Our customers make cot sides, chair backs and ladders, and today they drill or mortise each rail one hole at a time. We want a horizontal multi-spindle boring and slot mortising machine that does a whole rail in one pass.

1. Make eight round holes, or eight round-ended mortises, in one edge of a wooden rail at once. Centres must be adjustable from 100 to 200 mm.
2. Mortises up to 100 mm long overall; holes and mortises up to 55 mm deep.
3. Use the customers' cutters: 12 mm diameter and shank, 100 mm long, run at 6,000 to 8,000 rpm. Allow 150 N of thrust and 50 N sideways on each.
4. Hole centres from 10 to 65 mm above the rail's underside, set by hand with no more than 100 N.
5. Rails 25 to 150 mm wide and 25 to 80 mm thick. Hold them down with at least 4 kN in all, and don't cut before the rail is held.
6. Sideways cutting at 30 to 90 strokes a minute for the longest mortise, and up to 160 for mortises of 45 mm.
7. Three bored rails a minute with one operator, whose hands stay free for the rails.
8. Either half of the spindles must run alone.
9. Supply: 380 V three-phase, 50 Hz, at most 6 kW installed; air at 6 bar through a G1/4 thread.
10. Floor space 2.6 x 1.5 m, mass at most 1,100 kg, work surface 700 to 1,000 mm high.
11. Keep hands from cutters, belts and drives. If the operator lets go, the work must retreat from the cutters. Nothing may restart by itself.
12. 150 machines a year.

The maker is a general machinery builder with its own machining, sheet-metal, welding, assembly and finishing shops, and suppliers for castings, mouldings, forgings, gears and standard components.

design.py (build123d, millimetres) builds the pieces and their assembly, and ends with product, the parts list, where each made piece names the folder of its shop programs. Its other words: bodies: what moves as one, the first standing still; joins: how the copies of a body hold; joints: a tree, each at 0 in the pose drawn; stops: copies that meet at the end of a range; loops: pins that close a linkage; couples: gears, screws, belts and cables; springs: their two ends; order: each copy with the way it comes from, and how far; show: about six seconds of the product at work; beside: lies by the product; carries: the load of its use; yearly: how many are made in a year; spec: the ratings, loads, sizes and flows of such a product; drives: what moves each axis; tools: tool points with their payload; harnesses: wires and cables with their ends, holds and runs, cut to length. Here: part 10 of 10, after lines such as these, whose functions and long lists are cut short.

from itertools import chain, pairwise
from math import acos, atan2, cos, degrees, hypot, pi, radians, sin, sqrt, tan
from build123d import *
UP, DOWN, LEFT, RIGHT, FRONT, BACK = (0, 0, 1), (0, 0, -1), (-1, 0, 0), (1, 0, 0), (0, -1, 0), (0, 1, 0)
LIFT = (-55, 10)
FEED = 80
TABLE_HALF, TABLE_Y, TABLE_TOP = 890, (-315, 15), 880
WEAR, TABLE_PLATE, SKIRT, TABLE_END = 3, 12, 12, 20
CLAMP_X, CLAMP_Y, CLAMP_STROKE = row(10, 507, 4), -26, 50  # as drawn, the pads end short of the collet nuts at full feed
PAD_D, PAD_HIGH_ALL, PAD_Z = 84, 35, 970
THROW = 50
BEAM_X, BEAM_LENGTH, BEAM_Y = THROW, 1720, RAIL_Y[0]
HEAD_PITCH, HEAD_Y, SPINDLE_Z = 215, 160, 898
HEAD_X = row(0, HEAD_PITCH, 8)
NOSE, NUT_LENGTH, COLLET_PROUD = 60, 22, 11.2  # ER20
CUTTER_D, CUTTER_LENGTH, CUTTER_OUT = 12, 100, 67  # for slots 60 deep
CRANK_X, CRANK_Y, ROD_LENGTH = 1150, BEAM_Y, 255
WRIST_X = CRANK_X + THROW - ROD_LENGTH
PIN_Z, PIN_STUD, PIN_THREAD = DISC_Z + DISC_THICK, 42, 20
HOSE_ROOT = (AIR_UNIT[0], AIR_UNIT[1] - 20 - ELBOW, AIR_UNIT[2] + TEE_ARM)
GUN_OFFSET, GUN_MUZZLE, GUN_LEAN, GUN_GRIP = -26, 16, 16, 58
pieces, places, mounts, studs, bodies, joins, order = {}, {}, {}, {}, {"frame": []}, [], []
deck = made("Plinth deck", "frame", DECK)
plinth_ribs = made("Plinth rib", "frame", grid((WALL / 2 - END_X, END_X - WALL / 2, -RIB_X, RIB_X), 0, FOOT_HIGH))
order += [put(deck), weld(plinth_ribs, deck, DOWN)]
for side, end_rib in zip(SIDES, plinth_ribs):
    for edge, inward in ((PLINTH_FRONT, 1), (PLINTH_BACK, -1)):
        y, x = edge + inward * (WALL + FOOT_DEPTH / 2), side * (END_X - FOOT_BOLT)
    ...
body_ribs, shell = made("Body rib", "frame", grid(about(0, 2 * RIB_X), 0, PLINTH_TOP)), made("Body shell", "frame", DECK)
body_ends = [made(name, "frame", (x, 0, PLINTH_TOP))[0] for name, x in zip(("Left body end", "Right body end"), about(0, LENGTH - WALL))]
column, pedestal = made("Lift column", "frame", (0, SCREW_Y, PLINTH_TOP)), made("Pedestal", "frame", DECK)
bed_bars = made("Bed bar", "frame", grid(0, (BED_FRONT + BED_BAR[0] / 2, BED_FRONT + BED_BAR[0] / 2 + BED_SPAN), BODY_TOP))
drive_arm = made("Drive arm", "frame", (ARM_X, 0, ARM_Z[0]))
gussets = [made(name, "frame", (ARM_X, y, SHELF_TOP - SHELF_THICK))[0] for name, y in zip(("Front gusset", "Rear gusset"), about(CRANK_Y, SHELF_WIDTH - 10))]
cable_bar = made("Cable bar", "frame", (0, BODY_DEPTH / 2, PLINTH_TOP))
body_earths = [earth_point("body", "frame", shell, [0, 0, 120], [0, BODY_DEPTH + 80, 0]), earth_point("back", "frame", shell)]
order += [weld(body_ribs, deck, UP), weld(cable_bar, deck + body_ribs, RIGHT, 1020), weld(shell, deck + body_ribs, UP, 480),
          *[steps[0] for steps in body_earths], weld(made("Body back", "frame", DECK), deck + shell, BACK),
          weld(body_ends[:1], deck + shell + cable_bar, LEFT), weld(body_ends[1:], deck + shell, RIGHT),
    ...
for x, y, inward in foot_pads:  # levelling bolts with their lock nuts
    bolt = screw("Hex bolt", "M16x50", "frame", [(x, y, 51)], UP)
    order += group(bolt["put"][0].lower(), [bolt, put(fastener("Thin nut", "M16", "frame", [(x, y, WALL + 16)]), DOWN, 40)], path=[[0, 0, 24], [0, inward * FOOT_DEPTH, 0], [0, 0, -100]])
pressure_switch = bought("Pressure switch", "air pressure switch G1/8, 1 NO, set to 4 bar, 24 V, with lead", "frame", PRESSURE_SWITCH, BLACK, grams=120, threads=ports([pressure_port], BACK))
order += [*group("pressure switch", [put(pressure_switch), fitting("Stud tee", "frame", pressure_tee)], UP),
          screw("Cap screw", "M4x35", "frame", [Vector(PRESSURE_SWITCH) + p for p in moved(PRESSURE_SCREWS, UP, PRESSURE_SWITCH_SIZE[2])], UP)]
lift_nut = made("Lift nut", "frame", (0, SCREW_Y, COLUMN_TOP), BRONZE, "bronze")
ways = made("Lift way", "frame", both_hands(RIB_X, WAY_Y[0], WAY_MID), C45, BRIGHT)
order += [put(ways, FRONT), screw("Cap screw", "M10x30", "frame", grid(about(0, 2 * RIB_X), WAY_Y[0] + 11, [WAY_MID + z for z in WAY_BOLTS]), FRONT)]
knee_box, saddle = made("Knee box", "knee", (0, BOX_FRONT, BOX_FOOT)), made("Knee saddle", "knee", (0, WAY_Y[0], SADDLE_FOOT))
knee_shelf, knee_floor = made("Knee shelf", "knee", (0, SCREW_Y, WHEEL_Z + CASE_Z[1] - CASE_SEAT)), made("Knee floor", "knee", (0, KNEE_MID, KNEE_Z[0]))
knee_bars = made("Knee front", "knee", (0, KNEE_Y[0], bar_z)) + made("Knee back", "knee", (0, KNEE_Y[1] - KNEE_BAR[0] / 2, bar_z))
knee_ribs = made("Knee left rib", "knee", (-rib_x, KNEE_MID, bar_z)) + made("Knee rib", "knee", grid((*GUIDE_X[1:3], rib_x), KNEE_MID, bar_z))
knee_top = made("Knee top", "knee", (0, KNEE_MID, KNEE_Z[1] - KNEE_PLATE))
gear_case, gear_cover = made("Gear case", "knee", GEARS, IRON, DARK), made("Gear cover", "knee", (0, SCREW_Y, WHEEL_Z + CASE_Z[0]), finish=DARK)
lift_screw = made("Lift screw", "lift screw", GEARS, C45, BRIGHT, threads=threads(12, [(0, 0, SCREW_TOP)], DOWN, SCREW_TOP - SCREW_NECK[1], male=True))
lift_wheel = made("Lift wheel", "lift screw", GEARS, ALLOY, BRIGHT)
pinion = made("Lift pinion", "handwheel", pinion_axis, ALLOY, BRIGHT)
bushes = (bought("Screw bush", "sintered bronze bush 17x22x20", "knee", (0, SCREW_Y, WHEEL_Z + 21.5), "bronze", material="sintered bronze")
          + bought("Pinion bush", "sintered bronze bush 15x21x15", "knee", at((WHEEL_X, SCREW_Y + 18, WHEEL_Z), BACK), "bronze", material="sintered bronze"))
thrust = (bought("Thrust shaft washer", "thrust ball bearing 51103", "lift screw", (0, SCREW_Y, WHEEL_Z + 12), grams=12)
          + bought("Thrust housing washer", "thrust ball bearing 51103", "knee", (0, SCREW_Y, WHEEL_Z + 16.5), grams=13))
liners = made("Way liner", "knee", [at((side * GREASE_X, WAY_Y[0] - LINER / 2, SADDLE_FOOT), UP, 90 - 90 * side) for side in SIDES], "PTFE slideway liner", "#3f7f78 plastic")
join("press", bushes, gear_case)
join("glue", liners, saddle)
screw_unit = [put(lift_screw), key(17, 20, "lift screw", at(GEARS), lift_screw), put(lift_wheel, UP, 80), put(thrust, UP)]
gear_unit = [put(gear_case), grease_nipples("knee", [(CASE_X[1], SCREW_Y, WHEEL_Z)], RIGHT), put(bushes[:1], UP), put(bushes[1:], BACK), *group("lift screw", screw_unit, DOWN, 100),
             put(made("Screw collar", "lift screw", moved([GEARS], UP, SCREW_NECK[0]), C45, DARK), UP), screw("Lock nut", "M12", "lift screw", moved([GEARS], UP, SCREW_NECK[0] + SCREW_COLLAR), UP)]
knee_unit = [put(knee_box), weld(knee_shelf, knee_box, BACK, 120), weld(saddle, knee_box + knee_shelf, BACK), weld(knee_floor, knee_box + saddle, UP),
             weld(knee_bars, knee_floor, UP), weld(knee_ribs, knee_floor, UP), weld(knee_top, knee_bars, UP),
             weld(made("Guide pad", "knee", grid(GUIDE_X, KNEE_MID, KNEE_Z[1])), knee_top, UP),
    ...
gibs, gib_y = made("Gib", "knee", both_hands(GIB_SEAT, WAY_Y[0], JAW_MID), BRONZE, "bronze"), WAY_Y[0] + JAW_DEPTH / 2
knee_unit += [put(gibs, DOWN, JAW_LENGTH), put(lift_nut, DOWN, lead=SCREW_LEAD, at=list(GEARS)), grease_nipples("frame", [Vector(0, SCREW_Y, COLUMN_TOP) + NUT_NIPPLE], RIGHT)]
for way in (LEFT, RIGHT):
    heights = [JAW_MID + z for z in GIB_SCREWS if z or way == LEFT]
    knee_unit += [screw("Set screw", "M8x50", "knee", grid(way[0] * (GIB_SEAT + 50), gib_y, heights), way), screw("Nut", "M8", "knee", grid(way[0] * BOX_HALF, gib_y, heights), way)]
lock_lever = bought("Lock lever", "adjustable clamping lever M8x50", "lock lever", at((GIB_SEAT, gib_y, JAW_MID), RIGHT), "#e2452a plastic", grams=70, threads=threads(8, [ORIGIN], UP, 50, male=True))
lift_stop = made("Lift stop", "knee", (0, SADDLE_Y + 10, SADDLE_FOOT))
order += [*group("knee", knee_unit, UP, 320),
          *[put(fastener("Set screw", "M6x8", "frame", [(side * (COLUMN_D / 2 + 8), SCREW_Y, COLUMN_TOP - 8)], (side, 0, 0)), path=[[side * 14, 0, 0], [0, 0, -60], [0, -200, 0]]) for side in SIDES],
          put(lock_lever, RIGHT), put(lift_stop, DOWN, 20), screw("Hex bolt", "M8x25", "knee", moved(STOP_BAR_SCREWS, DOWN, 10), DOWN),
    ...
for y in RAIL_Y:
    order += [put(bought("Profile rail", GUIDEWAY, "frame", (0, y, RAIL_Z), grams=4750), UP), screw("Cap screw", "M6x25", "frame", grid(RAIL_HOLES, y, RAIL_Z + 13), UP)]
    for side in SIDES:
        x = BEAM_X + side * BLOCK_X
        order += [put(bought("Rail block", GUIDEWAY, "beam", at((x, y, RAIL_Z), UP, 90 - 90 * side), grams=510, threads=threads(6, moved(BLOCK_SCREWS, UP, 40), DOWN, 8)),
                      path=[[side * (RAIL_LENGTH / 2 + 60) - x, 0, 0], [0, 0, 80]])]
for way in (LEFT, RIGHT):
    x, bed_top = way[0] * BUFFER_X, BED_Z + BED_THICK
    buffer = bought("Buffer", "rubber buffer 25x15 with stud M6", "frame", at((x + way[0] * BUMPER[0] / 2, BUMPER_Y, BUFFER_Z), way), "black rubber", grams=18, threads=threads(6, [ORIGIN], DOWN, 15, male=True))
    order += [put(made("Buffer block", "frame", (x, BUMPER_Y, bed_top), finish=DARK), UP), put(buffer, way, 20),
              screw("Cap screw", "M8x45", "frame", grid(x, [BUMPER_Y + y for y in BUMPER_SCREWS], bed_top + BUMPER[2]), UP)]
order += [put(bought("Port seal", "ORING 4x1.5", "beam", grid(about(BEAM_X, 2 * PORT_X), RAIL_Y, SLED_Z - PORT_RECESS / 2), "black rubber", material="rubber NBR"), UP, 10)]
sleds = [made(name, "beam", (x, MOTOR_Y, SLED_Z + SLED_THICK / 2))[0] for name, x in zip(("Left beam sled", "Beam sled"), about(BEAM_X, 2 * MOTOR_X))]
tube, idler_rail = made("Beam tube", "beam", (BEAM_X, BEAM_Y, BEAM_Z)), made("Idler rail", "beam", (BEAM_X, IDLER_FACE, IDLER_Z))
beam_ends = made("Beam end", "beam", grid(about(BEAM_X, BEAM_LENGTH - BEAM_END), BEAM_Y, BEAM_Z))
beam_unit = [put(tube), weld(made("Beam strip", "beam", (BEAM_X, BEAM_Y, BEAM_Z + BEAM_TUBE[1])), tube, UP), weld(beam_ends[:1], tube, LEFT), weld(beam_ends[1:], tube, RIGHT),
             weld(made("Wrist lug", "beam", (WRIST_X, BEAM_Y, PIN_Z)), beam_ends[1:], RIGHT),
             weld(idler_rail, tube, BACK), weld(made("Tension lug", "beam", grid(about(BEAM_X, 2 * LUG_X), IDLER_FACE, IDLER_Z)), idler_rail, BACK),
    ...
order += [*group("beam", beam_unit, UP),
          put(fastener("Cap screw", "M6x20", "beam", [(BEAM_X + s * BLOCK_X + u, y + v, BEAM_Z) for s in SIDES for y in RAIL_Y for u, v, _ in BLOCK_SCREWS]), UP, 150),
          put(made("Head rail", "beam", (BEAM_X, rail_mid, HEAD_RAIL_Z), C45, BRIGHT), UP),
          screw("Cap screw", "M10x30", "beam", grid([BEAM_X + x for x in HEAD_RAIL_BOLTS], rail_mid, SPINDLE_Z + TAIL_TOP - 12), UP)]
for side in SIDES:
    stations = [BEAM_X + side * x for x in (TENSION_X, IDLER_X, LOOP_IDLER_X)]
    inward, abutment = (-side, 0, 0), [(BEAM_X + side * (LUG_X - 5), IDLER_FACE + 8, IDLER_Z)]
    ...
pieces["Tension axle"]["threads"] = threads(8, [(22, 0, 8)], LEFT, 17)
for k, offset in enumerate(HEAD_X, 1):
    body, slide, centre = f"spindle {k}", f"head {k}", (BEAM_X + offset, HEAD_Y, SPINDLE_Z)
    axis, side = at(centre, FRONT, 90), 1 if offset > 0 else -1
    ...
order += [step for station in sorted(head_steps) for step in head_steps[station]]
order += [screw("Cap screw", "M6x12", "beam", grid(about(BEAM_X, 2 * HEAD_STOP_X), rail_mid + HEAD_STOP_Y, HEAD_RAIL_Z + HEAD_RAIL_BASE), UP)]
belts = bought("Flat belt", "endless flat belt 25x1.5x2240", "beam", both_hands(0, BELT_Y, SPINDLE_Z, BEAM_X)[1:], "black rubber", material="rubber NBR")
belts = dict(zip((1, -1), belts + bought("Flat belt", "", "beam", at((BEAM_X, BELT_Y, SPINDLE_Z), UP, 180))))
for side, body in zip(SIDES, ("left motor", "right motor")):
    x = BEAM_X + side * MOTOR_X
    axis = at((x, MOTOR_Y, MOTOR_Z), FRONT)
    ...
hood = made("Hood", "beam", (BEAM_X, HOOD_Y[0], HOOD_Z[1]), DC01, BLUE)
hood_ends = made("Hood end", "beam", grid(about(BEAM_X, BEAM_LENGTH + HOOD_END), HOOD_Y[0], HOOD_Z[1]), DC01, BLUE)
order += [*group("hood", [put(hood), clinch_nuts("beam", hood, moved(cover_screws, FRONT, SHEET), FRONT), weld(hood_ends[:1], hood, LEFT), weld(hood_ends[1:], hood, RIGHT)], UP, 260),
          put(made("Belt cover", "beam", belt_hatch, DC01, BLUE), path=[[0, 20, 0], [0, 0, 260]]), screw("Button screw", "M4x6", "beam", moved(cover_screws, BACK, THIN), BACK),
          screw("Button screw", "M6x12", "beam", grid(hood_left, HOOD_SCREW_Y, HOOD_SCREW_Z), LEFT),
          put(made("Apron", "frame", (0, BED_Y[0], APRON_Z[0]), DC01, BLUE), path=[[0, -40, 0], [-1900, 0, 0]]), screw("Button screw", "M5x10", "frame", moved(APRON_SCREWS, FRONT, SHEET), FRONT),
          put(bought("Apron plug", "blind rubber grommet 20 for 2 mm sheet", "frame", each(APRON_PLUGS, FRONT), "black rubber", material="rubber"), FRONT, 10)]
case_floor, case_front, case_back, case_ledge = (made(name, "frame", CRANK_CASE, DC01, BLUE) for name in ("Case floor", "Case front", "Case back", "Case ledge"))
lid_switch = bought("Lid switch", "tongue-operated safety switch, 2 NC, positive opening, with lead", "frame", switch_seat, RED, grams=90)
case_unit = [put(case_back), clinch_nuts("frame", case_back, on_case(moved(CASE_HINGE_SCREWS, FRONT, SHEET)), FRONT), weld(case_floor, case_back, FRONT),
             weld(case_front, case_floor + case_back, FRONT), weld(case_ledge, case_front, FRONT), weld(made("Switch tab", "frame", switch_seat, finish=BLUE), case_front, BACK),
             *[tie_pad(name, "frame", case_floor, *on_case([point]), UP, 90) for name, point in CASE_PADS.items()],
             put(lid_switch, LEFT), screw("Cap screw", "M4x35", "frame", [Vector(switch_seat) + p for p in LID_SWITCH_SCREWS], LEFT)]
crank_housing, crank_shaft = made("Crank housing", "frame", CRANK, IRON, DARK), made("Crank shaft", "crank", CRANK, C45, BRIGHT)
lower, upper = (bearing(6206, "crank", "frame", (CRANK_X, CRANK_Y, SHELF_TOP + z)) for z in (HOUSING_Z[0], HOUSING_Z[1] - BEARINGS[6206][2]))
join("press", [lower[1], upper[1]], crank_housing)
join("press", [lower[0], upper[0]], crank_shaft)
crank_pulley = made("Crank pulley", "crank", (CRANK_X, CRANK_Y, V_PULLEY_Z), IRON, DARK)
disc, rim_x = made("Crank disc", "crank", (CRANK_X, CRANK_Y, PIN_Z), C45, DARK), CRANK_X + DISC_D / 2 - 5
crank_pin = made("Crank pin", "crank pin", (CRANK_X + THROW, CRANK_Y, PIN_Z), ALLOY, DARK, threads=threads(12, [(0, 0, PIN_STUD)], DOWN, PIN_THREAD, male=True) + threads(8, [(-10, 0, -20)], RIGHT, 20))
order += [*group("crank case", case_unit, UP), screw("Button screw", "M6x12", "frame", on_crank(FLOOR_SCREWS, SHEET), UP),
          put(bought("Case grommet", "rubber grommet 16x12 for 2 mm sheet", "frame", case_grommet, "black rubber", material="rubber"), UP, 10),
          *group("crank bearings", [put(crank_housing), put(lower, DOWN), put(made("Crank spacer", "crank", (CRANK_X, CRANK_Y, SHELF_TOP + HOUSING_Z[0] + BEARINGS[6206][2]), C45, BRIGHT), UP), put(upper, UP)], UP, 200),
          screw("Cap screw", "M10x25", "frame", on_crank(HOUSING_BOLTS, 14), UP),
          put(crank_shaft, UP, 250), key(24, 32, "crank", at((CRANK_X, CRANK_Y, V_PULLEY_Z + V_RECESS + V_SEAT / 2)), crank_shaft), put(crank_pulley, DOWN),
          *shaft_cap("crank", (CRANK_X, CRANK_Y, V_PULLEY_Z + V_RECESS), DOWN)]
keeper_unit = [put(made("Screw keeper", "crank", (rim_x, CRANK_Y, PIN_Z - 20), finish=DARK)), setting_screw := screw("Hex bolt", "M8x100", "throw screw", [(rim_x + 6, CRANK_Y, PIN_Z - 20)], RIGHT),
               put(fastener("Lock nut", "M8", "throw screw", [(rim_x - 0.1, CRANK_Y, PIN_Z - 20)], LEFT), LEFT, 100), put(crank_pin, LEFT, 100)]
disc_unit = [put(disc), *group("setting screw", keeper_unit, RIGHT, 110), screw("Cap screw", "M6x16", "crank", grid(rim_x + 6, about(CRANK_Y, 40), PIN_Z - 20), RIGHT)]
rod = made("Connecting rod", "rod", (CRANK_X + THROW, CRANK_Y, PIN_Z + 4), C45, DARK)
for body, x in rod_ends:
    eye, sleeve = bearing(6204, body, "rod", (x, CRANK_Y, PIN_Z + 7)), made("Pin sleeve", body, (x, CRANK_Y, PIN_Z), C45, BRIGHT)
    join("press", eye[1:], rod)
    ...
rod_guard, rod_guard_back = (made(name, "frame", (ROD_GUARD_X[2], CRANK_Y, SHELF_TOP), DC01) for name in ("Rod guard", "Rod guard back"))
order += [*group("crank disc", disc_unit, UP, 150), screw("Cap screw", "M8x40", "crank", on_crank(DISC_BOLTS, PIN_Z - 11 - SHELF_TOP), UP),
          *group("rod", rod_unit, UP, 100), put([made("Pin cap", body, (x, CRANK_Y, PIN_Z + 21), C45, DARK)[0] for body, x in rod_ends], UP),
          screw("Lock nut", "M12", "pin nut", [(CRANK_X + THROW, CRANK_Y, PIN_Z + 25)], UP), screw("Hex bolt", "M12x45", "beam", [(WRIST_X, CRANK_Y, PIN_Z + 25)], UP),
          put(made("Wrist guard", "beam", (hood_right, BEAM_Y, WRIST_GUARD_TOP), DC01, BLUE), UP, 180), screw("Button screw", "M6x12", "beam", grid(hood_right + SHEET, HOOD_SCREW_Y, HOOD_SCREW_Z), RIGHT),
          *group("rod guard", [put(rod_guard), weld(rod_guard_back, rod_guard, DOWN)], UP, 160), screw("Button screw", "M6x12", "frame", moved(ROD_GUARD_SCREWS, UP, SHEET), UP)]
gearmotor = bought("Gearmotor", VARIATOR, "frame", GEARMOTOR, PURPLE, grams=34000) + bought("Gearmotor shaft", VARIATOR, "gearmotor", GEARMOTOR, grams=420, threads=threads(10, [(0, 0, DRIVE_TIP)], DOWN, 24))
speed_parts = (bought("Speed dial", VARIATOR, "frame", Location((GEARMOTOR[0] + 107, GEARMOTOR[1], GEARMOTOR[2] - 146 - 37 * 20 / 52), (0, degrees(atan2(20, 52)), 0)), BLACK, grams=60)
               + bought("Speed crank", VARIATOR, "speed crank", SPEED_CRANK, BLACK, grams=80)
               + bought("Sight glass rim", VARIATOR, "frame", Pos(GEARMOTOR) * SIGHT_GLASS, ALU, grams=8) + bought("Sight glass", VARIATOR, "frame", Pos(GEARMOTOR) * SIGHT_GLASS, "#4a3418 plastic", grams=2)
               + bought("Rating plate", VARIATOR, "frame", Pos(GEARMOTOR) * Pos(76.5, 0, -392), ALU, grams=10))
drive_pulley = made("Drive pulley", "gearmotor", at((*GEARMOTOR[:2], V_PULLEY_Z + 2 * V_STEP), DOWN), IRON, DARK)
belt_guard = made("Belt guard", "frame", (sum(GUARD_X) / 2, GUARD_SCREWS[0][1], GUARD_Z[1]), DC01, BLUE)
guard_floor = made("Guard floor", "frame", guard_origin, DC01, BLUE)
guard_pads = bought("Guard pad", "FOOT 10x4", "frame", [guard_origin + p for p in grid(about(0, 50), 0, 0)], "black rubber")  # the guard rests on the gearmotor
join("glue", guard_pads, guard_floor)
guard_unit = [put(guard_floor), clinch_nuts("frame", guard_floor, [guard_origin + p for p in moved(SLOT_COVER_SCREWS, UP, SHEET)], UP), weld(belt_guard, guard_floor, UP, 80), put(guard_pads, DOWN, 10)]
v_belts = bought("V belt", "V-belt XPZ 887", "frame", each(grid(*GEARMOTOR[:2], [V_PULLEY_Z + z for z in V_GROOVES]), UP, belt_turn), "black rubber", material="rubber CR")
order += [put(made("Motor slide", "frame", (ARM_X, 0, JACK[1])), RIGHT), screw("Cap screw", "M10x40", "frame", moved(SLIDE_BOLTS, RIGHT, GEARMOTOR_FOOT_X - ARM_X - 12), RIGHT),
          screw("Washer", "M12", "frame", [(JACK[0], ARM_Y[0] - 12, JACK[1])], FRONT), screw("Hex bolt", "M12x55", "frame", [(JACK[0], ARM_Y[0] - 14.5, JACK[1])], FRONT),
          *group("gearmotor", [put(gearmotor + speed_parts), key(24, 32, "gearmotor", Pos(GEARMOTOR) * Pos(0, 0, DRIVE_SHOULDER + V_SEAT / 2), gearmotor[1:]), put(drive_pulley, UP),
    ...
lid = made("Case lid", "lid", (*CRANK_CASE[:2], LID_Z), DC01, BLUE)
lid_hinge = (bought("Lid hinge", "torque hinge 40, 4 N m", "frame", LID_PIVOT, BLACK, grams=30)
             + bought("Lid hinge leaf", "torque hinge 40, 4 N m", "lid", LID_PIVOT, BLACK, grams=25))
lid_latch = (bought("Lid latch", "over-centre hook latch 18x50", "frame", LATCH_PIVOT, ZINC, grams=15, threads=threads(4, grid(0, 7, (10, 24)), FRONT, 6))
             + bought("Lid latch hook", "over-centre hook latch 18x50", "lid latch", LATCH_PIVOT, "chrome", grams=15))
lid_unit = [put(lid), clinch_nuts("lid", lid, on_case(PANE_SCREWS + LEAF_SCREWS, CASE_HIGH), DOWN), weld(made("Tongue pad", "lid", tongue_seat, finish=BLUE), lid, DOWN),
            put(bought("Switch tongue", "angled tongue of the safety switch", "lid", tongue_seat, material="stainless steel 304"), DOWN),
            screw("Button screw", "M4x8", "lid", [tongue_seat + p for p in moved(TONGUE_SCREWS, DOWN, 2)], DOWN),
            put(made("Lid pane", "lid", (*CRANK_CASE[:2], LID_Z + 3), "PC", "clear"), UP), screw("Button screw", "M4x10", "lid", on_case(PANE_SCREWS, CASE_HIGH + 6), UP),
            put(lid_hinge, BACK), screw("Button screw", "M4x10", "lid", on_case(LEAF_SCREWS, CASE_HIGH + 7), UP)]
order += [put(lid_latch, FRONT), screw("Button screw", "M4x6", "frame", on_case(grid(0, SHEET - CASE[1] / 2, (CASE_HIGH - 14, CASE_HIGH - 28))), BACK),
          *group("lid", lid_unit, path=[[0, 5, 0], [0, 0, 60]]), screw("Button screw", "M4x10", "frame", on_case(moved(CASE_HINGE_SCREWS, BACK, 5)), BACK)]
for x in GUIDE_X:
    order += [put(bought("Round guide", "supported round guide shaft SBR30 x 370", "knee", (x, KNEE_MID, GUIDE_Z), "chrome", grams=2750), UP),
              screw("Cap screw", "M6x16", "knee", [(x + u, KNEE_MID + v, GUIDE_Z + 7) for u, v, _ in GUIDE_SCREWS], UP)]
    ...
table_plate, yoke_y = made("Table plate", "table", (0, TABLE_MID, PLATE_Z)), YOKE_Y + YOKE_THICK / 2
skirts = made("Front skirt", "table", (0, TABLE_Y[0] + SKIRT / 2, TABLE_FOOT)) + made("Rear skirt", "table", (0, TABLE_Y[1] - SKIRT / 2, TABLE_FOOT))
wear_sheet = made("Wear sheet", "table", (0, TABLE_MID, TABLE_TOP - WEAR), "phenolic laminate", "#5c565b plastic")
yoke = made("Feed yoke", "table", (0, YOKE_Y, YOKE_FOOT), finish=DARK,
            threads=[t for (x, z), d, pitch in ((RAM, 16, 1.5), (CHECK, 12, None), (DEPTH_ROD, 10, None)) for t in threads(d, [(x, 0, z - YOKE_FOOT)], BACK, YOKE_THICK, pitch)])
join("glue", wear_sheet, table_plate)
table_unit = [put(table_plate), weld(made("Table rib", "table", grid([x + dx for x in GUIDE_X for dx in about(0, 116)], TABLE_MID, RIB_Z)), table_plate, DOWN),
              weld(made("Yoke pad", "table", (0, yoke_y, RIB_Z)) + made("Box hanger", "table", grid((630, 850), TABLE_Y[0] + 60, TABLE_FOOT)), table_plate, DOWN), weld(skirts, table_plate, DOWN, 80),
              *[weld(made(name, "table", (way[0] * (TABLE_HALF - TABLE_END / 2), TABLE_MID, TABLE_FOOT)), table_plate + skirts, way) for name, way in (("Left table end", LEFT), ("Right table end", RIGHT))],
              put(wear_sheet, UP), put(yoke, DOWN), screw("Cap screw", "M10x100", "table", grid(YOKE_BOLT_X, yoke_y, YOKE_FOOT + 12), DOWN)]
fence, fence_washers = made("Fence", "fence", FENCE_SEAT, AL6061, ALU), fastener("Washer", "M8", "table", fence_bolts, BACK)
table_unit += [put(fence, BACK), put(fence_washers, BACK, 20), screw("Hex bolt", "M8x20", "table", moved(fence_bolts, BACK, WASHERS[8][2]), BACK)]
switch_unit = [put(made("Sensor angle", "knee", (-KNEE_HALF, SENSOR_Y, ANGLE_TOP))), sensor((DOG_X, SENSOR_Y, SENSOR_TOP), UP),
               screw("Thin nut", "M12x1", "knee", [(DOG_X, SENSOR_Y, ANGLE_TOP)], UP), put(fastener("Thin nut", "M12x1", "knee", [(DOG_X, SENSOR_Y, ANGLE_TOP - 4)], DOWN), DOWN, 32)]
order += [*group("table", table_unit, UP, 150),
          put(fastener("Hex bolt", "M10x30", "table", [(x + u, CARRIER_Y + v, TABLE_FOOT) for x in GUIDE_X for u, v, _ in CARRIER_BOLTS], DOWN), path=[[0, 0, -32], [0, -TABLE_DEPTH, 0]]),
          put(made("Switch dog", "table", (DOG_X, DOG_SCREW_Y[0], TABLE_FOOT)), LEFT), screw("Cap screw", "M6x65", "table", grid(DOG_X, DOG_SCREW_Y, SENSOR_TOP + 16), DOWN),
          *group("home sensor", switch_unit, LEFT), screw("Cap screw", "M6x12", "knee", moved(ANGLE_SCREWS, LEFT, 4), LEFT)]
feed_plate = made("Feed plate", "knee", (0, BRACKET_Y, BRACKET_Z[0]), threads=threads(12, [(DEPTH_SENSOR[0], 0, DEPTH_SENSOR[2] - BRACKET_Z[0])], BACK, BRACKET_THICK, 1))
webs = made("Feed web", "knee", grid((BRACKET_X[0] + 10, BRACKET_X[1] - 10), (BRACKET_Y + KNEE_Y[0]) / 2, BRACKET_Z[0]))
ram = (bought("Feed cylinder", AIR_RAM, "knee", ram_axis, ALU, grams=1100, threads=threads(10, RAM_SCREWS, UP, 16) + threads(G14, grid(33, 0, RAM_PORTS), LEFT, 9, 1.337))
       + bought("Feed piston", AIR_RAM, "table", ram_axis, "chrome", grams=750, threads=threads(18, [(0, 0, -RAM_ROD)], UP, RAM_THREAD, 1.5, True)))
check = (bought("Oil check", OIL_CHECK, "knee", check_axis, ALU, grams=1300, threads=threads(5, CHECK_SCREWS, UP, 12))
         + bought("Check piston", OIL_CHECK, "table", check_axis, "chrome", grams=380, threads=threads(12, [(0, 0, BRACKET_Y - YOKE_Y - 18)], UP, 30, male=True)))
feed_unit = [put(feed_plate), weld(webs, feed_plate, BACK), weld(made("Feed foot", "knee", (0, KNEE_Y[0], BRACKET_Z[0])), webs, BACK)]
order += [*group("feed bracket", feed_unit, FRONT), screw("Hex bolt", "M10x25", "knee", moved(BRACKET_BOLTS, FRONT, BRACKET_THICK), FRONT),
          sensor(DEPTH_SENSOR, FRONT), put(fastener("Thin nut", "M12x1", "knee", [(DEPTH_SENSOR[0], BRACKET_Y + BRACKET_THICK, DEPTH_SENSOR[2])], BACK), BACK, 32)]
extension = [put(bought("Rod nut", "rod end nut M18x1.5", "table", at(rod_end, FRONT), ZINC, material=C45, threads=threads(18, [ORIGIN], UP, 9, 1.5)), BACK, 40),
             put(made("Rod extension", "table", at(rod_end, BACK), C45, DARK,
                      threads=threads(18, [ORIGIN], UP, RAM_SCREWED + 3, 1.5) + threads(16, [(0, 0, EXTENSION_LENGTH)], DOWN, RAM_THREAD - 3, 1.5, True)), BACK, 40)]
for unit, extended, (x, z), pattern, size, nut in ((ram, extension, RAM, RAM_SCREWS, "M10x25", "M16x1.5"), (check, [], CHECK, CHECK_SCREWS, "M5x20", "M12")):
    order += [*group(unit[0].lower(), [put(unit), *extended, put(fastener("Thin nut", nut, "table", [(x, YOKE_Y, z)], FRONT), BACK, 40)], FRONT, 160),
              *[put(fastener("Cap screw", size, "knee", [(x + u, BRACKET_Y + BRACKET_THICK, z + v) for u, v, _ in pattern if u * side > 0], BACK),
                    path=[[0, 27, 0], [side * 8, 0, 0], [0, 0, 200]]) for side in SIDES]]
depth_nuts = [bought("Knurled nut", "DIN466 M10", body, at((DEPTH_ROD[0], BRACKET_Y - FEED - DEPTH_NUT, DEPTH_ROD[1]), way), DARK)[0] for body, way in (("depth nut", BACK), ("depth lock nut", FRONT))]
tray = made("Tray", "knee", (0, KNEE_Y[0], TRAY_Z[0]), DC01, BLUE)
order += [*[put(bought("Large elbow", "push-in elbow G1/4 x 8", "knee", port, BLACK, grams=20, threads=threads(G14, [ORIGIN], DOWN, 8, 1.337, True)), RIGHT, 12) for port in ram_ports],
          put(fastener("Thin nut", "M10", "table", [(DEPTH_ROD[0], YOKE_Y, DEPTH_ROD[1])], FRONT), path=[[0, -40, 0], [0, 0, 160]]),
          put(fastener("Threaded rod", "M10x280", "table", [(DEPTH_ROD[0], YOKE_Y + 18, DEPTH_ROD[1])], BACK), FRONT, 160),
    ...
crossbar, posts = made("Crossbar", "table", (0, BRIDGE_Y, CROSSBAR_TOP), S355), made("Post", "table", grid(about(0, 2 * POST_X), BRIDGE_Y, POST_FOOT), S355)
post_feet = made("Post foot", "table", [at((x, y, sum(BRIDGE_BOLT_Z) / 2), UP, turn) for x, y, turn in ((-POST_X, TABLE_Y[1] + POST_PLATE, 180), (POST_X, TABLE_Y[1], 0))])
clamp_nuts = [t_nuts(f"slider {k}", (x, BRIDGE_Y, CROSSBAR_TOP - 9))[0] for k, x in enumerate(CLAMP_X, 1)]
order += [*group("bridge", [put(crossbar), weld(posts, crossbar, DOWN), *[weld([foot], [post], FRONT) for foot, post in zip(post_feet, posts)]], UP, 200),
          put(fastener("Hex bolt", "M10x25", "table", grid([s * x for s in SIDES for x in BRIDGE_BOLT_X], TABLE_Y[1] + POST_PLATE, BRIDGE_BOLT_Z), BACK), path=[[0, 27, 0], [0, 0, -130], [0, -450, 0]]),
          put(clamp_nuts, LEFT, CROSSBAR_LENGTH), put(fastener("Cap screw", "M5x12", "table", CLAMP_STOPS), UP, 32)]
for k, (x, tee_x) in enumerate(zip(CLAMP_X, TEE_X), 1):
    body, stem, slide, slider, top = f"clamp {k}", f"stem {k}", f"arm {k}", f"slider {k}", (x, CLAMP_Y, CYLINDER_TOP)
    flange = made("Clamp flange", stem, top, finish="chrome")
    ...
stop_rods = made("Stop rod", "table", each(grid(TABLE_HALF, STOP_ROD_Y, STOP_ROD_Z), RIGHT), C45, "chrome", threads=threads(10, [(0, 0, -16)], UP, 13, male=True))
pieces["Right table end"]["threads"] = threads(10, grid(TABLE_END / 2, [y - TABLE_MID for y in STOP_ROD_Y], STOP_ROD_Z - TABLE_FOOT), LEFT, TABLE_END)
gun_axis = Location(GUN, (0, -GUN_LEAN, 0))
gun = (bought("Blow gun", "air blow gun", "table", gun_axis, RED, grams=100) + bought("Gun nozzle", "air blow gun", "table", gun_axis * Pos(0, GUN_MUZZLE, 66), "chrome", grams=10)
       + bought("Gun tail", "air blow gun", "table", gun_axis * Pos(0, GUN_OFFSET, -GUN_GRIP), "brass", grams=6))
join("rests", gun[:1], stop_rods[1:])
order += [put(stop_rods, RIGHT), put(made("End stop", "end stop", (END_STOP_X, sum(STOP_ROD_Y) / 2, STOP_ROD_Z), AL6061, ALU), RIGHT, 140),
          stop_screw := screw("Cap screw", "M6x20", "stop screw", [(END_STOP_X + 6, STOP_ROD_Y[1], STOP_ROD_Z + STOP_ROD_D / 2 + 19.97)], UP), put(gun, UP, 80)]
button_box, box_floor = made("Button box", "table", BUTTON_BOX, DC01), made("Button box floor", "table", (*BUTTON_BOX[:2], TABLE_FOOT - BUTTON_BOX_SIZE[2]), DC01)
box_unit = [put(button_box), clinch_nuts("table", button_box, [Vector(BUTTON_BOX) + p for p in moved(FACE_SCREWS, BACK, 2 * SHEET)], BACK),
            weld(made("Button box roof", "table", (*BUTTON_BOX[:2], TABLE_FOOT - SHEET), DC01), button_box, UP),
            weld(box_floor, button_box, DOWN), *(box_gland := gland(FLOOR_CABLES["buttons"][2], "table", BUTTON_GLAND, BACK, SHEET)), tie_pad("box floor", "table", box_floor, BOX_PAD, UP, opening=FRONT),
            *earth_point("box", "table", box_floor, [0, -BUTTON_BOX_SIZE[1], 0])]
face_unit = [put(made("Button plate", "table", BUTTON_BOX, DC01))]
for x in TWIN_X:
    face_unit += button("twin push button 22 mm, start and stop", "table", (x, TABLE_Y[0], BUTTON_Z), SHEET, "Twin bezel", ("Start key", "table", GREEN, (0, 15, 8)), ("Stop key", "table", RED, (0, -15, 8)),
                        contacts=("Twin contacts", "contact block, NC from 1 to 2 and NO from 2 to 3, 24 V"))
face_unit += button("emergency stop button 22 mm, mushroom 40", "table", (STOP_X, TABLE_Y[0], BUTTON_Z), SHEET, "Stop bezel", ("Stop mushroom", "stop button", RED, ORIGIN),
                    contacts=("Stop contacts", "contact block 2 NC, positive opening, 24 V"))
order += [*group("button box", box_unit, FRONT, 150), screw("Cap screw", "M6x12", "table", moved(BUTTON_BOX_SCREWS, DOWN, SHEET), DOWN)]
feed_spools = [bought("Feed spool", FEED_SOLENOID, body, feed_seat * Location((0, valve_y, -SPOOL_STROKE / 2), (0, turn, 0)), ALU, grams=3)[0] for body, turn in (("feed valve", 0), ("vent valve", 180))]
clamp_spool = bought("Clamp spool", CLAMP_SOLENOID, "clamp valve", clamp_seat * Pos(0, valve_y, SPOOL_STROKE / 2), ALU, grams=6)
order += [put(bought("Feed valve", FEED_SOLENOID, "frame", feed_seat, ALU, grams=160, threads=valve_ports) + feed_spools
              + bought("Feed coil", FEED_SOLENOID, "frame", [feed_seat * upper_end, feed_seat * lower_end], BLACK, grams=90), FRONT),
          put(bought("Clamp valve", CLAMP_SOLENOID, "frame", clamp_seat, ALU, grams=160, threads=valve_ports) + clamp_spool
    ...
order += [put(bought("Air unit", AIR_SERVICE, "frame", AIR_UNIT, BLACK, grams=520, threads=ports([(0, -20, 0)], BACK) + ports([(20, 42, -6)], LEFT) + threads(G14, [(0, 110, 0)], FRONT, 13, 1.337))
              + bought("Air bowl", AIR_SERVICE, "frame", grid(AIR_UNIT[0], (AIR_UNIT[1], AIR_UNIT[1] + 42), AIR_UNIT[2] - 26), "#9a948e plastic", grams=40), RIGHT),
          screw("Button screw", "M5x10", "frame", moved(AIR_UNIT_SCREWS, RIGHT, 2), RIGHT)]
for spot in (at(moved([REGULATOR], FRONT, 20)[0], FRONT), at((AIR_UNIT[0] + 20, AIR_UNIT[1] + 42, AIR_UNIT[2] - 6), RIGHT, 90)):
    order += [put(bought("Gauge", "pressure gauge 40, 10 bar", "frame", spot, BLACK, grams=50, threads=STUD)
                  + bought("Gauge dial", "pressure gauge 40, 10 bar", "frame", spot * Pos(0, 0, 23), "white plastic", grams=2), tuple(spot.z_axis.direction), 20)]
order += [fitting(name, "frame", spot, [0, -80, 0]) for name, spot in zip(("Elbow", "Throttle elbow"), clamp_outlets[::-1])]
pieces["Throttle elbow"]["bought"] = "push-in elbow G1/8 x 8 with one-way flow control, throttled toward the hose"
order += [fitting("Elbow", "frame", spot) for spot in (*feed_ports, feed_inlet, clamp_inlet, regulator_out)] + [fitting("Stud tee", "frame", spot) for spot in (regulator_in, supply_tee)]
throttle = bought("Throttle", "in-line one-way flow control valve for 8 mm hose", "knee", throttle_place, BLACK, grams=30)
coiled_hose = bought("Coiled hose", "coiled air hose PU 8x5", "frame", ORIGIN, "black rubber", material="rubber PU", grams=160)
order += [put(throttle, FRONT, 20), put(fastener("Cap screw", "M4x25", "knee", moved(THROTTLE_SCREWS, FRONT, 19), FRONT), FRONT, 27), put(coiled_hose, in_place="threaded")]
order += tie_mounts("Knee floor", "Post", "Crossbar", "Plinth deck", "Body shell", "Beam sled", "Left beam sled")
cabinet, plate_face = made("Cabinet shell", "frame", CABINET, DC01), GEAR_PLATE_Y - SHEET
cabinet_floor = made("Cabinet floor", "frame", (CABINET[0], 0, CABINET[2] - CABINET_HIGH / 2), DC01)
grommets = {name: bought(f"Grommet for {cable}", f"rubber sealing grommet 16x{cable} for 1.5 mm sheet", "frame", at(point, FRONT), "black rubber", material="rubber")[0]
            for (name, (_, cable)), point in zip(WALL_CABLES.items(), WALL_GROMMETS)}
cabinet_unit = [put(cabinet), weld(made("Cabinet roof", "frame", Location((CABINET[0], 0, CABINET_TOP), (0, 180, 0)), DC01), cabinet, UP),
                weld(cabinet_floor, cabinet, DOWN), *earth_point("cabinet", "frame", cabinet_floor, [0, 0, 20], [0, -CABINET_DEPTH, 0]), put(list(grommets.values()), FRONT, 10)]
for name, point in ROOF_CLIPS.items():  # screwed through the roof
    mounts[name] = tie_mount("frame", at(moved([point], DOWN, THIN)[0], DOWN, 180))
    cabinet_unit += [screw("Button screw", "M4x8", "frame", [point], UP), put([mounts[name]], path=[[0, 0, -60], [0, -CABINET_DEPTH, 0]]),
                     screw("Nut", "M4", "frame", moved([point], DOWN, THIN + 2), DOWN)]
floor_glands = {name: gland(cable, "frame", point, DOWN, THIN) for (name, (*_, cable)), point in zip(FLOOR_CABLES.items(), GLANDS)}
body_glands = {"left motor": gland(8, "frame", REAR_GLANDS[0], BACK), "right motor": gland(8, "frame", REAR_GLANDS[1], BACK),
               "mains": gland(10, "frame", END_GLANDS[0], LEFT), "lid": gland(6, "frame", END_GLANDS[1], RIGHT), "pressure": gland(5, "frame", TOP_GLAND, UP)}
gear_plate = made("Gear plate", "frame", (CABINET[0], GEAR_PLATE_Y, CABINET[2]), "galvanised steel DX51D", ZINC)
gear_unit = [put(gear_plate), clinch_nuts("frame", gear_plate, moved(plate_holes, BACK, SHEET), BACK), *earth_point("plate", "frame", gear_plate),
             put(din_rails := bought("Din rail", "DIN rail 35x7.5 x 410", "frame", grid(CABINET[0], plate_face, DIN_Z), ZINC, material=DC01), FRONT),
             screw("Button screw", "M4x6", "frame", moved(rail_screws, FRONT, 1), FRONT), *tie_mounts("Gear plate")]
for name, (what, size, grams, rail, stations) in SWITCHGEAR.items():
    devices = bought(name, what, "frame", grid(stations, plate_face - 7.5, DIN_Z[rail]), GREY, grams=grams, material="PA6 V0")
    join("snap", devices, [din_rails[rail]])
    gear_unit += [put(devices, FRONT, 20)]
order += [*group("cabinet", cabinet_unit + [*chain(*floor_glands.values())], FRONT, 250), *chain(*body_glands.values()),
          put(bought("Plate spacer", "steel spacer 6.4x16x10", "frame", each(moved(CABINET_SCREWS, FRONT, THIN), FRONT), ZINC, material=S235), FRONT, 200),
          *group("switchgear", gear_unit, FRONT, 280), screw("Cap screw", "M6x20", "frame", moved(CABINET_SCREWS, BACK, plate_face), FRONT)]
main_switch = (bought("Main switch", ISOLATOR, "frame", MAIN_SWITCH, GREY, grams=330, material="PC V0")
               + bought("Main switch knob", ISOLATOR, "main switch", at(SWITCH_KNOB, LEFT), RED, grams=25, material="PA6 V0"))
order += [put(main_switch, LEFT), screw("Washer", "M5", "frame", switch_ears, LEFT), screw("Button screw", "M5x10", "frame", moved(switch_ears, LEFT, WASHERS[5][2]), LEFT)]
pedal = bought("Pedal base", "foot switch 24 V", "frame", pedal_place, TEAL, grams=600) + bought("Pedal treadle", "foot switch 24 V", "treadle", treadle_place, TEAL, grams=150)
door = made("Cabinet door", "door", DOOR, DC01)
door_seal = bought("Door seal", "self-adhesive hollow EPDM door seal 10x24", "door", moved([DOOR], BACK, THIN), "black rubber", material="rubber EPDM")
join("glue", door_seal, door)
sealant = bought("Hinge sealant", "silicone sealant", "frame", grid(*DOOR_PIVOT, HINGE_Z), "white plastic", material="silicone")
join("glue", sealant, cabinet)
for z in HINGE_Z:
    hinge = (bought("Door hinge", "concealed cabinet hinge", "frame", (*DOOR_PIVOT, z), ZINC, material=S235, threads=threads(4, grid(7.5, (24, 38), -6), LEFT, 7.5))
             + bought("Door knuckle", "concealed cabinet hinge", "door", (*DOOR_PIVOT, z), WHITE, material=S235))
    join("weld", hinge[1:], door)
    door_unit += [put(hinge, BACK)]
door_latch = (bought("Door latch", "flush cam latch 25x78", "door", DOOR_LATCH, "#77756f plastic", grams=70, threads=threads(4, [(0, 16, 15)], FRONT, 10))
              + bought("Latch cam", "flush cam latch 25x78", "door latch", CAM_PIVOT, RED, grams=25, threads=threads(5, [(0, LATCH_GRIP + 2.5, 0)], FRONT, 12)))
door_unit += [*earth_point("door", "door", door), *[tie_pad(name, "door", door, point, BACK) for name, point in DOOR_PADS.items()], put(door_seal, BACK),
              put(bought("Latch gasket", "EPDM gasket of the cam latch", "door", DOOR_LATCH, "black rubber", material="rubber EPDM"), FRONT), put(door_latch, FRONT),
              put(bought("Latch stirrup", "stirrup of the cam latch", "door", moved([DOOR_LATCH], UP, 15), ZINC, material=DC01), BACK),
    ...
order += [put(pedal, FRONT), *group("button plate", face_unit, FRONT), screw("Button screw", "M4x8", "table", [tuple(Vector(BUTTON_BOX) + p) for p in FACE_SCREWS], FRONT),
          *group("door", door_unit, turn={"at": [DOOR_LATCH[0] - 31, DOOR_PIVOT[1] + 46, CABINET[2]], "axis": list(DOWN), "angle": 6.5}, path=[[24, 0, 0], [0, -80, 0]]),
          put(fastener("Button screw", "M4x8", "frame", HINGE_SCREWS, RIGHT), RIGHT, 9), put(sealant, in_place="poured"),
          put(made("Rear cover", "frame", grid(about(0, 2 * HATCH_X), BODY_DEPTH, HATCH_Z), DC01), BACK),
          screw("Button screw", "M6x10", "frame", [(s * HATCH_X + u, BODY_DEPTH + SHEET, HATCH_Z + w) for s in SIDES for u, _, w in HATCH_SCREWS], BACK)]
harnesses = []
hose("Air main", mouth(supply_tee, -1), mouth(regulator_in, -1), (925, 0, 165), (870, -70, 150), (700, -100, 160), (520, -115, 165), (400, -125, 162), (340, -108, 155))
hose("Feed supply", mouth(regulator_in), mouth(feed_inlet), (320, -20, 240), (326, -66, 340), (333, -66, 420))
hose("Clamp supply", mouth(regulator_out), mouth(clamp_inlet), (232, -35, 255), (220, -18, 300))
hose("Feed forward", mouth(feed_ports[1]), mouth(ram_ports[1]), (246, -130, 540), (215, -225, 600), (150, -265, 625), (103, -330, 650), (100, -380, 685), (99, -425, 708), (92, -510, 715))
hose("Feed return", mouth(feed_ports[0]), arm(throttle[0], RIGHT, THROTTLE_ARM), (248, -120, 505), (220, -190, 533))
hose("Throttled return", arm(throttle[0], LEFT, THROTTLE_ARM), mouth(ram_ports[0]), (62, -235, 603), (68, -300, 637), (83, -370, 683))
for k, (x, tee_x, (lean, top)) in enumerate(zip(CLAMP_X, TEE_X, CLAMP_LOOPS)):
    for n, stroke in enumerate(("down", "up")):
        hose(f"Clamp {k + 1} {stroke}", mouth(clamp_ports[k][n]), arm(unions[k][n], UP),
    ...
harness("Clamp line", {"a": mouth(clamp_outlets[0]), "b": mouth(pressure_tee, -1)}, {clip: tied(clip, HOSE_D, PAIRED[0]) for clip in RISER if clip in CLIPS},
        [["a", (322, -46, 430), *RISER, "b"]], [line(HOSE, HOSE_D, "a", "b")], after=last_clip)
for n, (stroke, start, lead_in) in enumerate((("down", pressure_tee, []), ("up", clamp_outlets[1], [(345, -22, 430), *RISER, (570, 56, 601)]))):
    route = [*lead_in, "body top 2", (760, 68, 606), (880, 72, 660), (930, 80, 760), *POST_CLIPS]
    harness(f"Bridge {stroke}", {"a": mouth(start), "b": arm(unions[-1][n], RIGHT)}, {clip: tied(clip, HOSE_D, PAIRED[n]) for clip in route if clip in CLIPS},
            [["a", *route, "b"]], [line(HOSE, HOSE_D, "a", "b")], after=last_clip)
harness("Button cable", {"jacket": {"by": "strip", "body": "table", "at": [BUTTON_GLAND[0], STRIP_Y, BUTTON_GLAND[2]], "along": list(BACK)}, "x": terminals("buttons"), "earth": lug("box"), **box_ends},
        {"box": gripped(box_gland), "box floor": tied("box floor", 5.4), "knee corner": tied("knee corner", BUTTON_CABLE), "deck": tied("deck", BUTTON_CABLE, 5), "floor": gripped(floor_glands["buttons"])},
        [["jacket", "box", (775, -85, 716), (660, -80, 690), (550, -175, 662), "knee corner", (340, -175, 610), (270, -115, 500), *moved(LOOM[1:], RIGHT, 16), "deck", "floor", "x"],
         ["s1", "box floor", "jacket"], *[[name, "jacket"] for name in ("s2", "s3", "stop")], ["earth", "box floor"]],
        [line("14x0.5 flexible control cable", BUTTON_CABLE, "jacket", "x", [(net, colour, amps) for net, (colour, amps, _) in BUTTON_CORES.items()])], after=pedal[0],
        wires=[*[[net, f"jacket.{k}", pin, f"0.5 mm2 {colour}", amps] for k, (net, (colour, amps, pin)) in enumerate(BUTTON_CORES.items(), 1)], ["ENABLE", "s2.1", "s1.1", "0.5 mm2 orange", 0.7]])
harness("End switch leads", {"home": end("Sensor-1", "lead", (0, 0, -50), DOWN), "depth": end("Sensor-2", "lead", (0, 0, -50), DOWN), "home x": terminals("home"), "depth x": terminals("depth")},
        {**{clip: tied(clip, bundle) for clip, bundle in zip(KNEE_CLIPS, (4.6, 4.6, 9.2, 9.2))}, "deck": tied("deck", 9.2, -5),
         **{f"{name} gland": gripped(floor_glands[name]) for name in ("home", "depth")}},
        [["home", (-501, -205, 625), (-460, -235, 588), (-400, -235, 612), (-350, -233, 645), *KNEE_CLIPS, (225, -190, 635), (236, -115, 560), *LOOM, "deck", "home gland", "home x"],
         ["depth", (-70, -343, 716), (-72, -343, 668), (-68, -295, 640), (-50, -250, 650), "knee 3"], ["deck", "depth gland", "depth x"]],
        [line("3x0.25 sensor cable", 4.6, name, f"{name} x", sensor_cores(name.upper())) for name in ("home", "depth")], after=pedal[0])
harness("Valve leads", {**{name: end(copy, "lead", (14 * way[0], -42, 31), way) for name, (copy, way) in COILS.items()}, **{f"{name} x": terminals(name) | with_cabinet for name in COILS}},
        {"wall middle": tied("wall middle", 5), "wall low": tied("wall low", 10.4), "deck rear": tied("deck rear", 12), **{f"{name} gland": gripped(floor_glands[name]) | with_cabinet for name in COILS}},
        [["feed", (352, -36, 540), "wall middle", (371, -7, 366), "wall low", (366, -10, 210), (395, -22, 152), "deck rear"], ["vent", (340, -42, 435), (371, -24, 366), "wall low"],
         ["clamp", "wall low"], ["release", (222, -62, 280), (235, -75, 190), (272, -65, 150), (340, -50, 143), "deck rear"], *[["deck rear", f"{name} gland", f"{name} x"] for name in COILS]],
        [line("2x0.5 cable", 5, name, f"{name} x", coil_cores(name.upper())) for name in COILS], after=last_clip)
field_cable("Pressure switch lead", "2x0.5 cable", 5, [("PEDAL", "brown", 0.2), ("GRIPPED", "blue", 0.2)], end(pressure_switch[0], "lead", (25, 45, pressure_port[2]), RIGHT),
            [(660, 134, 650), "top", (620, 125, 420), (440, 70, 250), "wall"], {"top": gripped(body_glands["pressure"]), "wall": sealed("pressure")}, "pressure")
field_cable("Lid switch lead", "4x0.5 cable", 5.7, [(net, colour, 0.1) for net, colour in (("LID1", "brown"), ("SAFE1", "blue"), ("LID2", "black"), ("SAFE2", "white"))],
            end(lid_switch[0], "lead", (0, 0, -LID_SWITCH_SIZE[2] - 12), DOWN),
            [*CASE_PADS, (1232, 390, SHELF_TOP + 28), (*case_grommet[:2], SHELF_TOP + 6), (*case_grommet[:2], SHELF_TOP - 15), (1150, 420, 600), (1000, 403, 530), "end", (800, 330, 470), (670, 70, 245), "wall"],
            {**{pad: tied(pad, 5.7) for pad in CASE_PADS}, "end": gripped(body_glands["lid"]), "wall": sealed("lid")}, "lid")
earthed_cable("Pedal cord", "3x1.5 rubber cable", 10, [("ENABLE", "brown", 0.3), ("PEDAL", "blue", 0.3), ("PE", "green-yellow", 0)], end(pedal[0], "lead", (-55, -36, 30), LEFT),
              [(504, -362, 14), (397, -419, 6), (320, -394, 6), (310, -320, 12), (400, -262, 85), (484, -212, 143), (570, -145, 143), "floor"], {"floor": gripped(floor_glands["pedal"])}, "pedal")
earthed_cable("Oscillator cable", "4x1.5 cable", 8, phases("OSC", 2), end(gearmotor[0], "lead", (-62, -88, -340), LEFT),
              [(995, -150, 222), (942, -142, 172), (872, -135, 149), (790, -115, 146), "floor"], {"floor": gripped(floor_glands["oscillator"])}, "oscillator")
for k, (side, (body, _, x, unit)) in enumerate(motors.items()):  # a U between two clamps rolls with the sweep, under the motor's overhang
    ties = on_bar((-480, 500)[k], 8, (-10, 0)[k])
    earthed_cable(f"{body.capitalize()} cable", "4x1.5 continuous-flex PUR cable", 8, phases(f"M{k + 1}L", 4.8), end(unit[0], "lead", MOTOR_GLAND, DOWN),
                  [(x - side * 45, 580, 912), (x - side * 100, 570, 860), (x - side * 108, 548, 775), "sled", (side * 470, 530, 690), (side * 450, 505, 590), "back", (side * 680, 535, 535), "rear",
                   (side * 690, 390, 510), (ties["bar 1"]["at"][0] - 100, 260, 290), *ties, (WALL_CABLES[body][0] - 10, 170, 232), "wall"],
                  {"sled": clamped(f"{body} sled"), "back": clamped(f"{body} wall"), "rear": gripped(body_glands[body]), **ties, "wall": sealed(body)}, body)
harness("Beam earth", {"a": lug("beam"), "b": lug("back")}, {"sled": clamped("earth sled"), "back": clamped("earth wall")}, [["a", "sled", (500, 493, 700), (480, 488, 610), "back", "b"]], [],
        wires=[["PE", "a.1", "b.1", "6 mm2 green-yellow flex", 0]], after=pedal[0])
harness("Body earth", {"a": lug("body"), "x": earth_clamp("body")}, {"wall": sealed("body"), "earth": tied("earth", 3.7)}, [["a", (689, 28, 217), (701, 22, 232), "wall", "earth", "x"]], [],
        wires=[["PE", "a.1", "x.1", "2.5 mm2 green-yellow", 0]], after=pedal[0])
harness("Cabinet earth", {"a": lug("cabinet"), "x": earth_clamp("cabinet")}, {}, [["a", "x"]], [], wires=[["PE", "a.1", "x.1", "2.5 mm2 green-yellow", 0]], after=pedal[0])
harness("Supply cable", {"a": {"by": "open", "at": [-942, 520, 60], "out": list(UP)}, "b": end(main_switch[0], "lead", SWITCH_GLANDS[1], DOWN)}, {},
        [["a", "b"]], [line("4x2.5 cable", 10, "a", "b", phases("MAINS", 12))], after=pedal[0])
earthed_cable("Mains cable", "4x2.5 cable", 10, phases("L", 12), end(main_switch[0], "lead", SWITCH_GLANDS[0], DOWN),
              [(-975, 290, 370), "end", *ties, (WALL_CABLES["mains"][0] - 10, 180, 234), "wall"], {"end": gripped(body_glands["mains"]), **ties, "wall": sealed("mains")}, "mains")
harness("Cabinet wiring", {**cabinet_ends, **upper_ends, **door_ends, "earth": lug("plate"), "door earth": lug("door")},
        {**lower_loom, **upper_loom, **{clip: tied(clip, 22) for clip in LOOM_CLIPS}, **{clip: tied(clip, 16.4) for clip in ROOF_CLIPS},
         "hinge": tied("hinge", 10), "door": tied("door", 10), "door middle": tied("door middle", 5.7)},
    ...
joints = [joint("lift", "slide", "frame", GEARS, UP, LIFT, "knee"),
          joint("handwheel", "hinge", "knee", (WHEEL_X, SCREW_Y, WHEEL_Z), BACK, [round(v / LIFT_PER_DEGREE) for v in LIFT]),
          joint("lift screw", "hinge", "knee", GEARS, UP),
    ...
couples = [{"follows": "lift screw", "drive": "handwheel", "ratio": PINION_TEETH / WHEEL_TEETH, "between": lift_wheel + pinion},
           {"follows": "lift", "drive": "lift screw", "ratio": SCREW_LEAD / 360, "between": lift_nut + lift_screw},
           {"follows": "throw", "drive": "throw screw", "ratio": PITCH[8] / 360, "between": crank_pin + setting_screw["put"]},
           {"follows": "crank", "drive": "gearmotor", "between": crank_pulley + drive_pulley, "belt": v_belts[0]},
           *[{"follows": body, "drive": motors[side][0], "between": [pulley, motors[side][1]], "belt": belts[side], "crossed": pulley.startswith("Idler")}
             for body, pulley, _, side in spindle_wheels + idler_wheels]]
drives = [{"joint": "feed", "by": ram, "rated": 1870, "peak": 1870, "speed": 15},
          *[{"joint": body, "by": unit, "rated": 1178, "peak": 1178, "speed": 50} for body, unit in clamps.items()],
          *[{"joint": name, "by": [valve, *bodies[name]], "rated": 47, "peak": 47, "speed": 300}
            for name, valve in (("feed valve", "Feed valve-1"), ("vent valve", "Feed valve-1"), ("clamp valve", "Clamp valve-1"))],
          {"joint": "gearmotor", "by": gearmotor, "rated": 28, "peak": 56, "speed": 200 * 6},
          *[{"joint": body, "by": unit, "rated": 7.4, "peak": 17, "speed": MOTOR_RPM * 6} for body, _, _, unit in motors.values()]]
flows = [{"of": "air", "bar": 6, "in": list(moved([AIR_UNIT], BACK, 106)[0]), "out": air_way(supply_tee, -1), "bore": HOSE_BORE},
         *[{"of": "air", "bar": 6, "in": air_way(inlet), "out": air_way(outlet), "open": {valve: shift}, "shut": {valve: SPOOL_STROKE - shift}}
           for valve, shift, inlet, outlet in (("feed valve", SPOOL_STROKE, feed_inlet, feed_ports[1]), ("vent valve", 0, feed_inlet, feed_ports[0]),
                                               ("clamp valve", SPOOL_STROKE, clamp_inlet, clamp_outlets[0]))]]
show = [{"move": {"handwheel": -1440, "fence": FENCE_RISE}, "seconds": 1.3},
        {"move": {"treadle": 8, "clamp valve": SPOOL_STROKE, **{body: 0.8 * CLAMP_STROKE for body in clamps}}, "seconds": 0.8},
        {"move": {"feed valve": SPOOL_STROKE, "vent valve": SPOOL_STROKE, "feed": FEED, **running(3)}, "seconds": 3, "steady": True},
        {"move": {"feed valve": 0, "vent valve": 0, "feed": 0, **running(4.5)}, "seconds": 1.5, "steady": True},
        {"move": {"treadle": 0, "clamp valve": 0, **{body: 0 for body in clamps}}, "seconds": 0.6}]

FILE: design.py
product = {
    "name": "Eight-spindle horizontal boring and slot mortising machine",
    "yearly": 150,
    "pieces": pieces,
    "bodies": bodies,
    "joins": joins,
    "joints": joints,
    "stops": [{"joint": "lift", "at": LIFT[0], "between": gear_cover + lift_nut},
              {"joint": "lift", "at": LIFT[1], "between": lift_stop + ways[:1]},
              {"joint": "feed", "at": 0, "between": ram[::-1]},
              {"joint": "feed", "at": FEED, "between": depth_nuts[:1] + feed_plate}],
    "loops": [{"between": ["rod", "beam"], "at": [WRIST_X, CRANK_Y, PIN_Z + 14], "axis": list(UP)}],
    "couples": couples,
    "springs": [{"copy": coiled_hose[0], "from": ["frame", list(HOSE_ROOT)], "to": ["table", list((gun_axis * Pos(0, GUN_OFFSET, -GUN_GRIP)).position)]}],
    "drives": drives,
    "tools": [{"on": wear_sheet[0], "at": [0, CLAMP_Y, TABLE_TOP], "payload_kg": 30}],
    "harnesses": harnesses,
    "order": order,
    "show": show,
    "beside": pedal,
    "carries": [{"on": wear_sheet, "newtons": 300}],
    "spec": {
        "size": [2314, 1283, 1225],
        "grams": 930000,
        "volts": 380,
        "watts": 5150,
        "flows": flows,
        "loads": [*[{"on": f"Clamp pad-{k}", "newtons": 1178, "way": list(UP), "at": [x, CLAMP_Y, PAD_Z]} for k, x in enumerate(CLAMP_X, 1)],
                  {"on": table_plate[0], "newtons": 1178, "way": list(DOWN), "at": [CLAMP_X[0], CLAMP_Y, TABLE_TOP - WEAR]},
                  *[{"on": "Cutter-1", "newtons": force, "way": list(way), "at": [BEAM_X + HEAD_X[0], HEAD_Y - NOSE - CUTTER_OUT, SPINDLE_Z]} for force, way in ((150, BACK), (50, LEFT))]],
        "mates": [["Spindle-1", "ER20 chuck"], ["Crossbar-1", "T-slot 10"], ["Idler rail-1", "T-slot 10"], ["Bed plate-1", "rail bed 25"], ["Beam sled-1", "IEC 90L base"],
                  ["Motor pulley-1", "keyed hub 24"], ["Head housing-1", "housing seat 6203"], ["Crank housing-1", "housing seat 6206"], ["Button plate-1", "22 hole"], ["Air unit-1", "G1/4 port"]],
        "work": [{"drive": "handwheel", "by": "hand", "out": "lift", "travel": LIFT[1] - LIFT[0], "newtons": 300},
                 {"drive": "feed", "by": "fluid", "out": "feed", "travel": FEED, "newtons": 1200, "rated": 1870},
                 {"drive": "clamp 1", "by": "fluid", "out": "clamp 1", "travel": CLAMP_STROKE, "newtons": 1000, "rated": 1178},
                 {"drive": "gearmotor", "by": "motor", "out": "sweep", "travel": 2 * THROW, "newtons": 400, "rated": 28000}],
    },
}
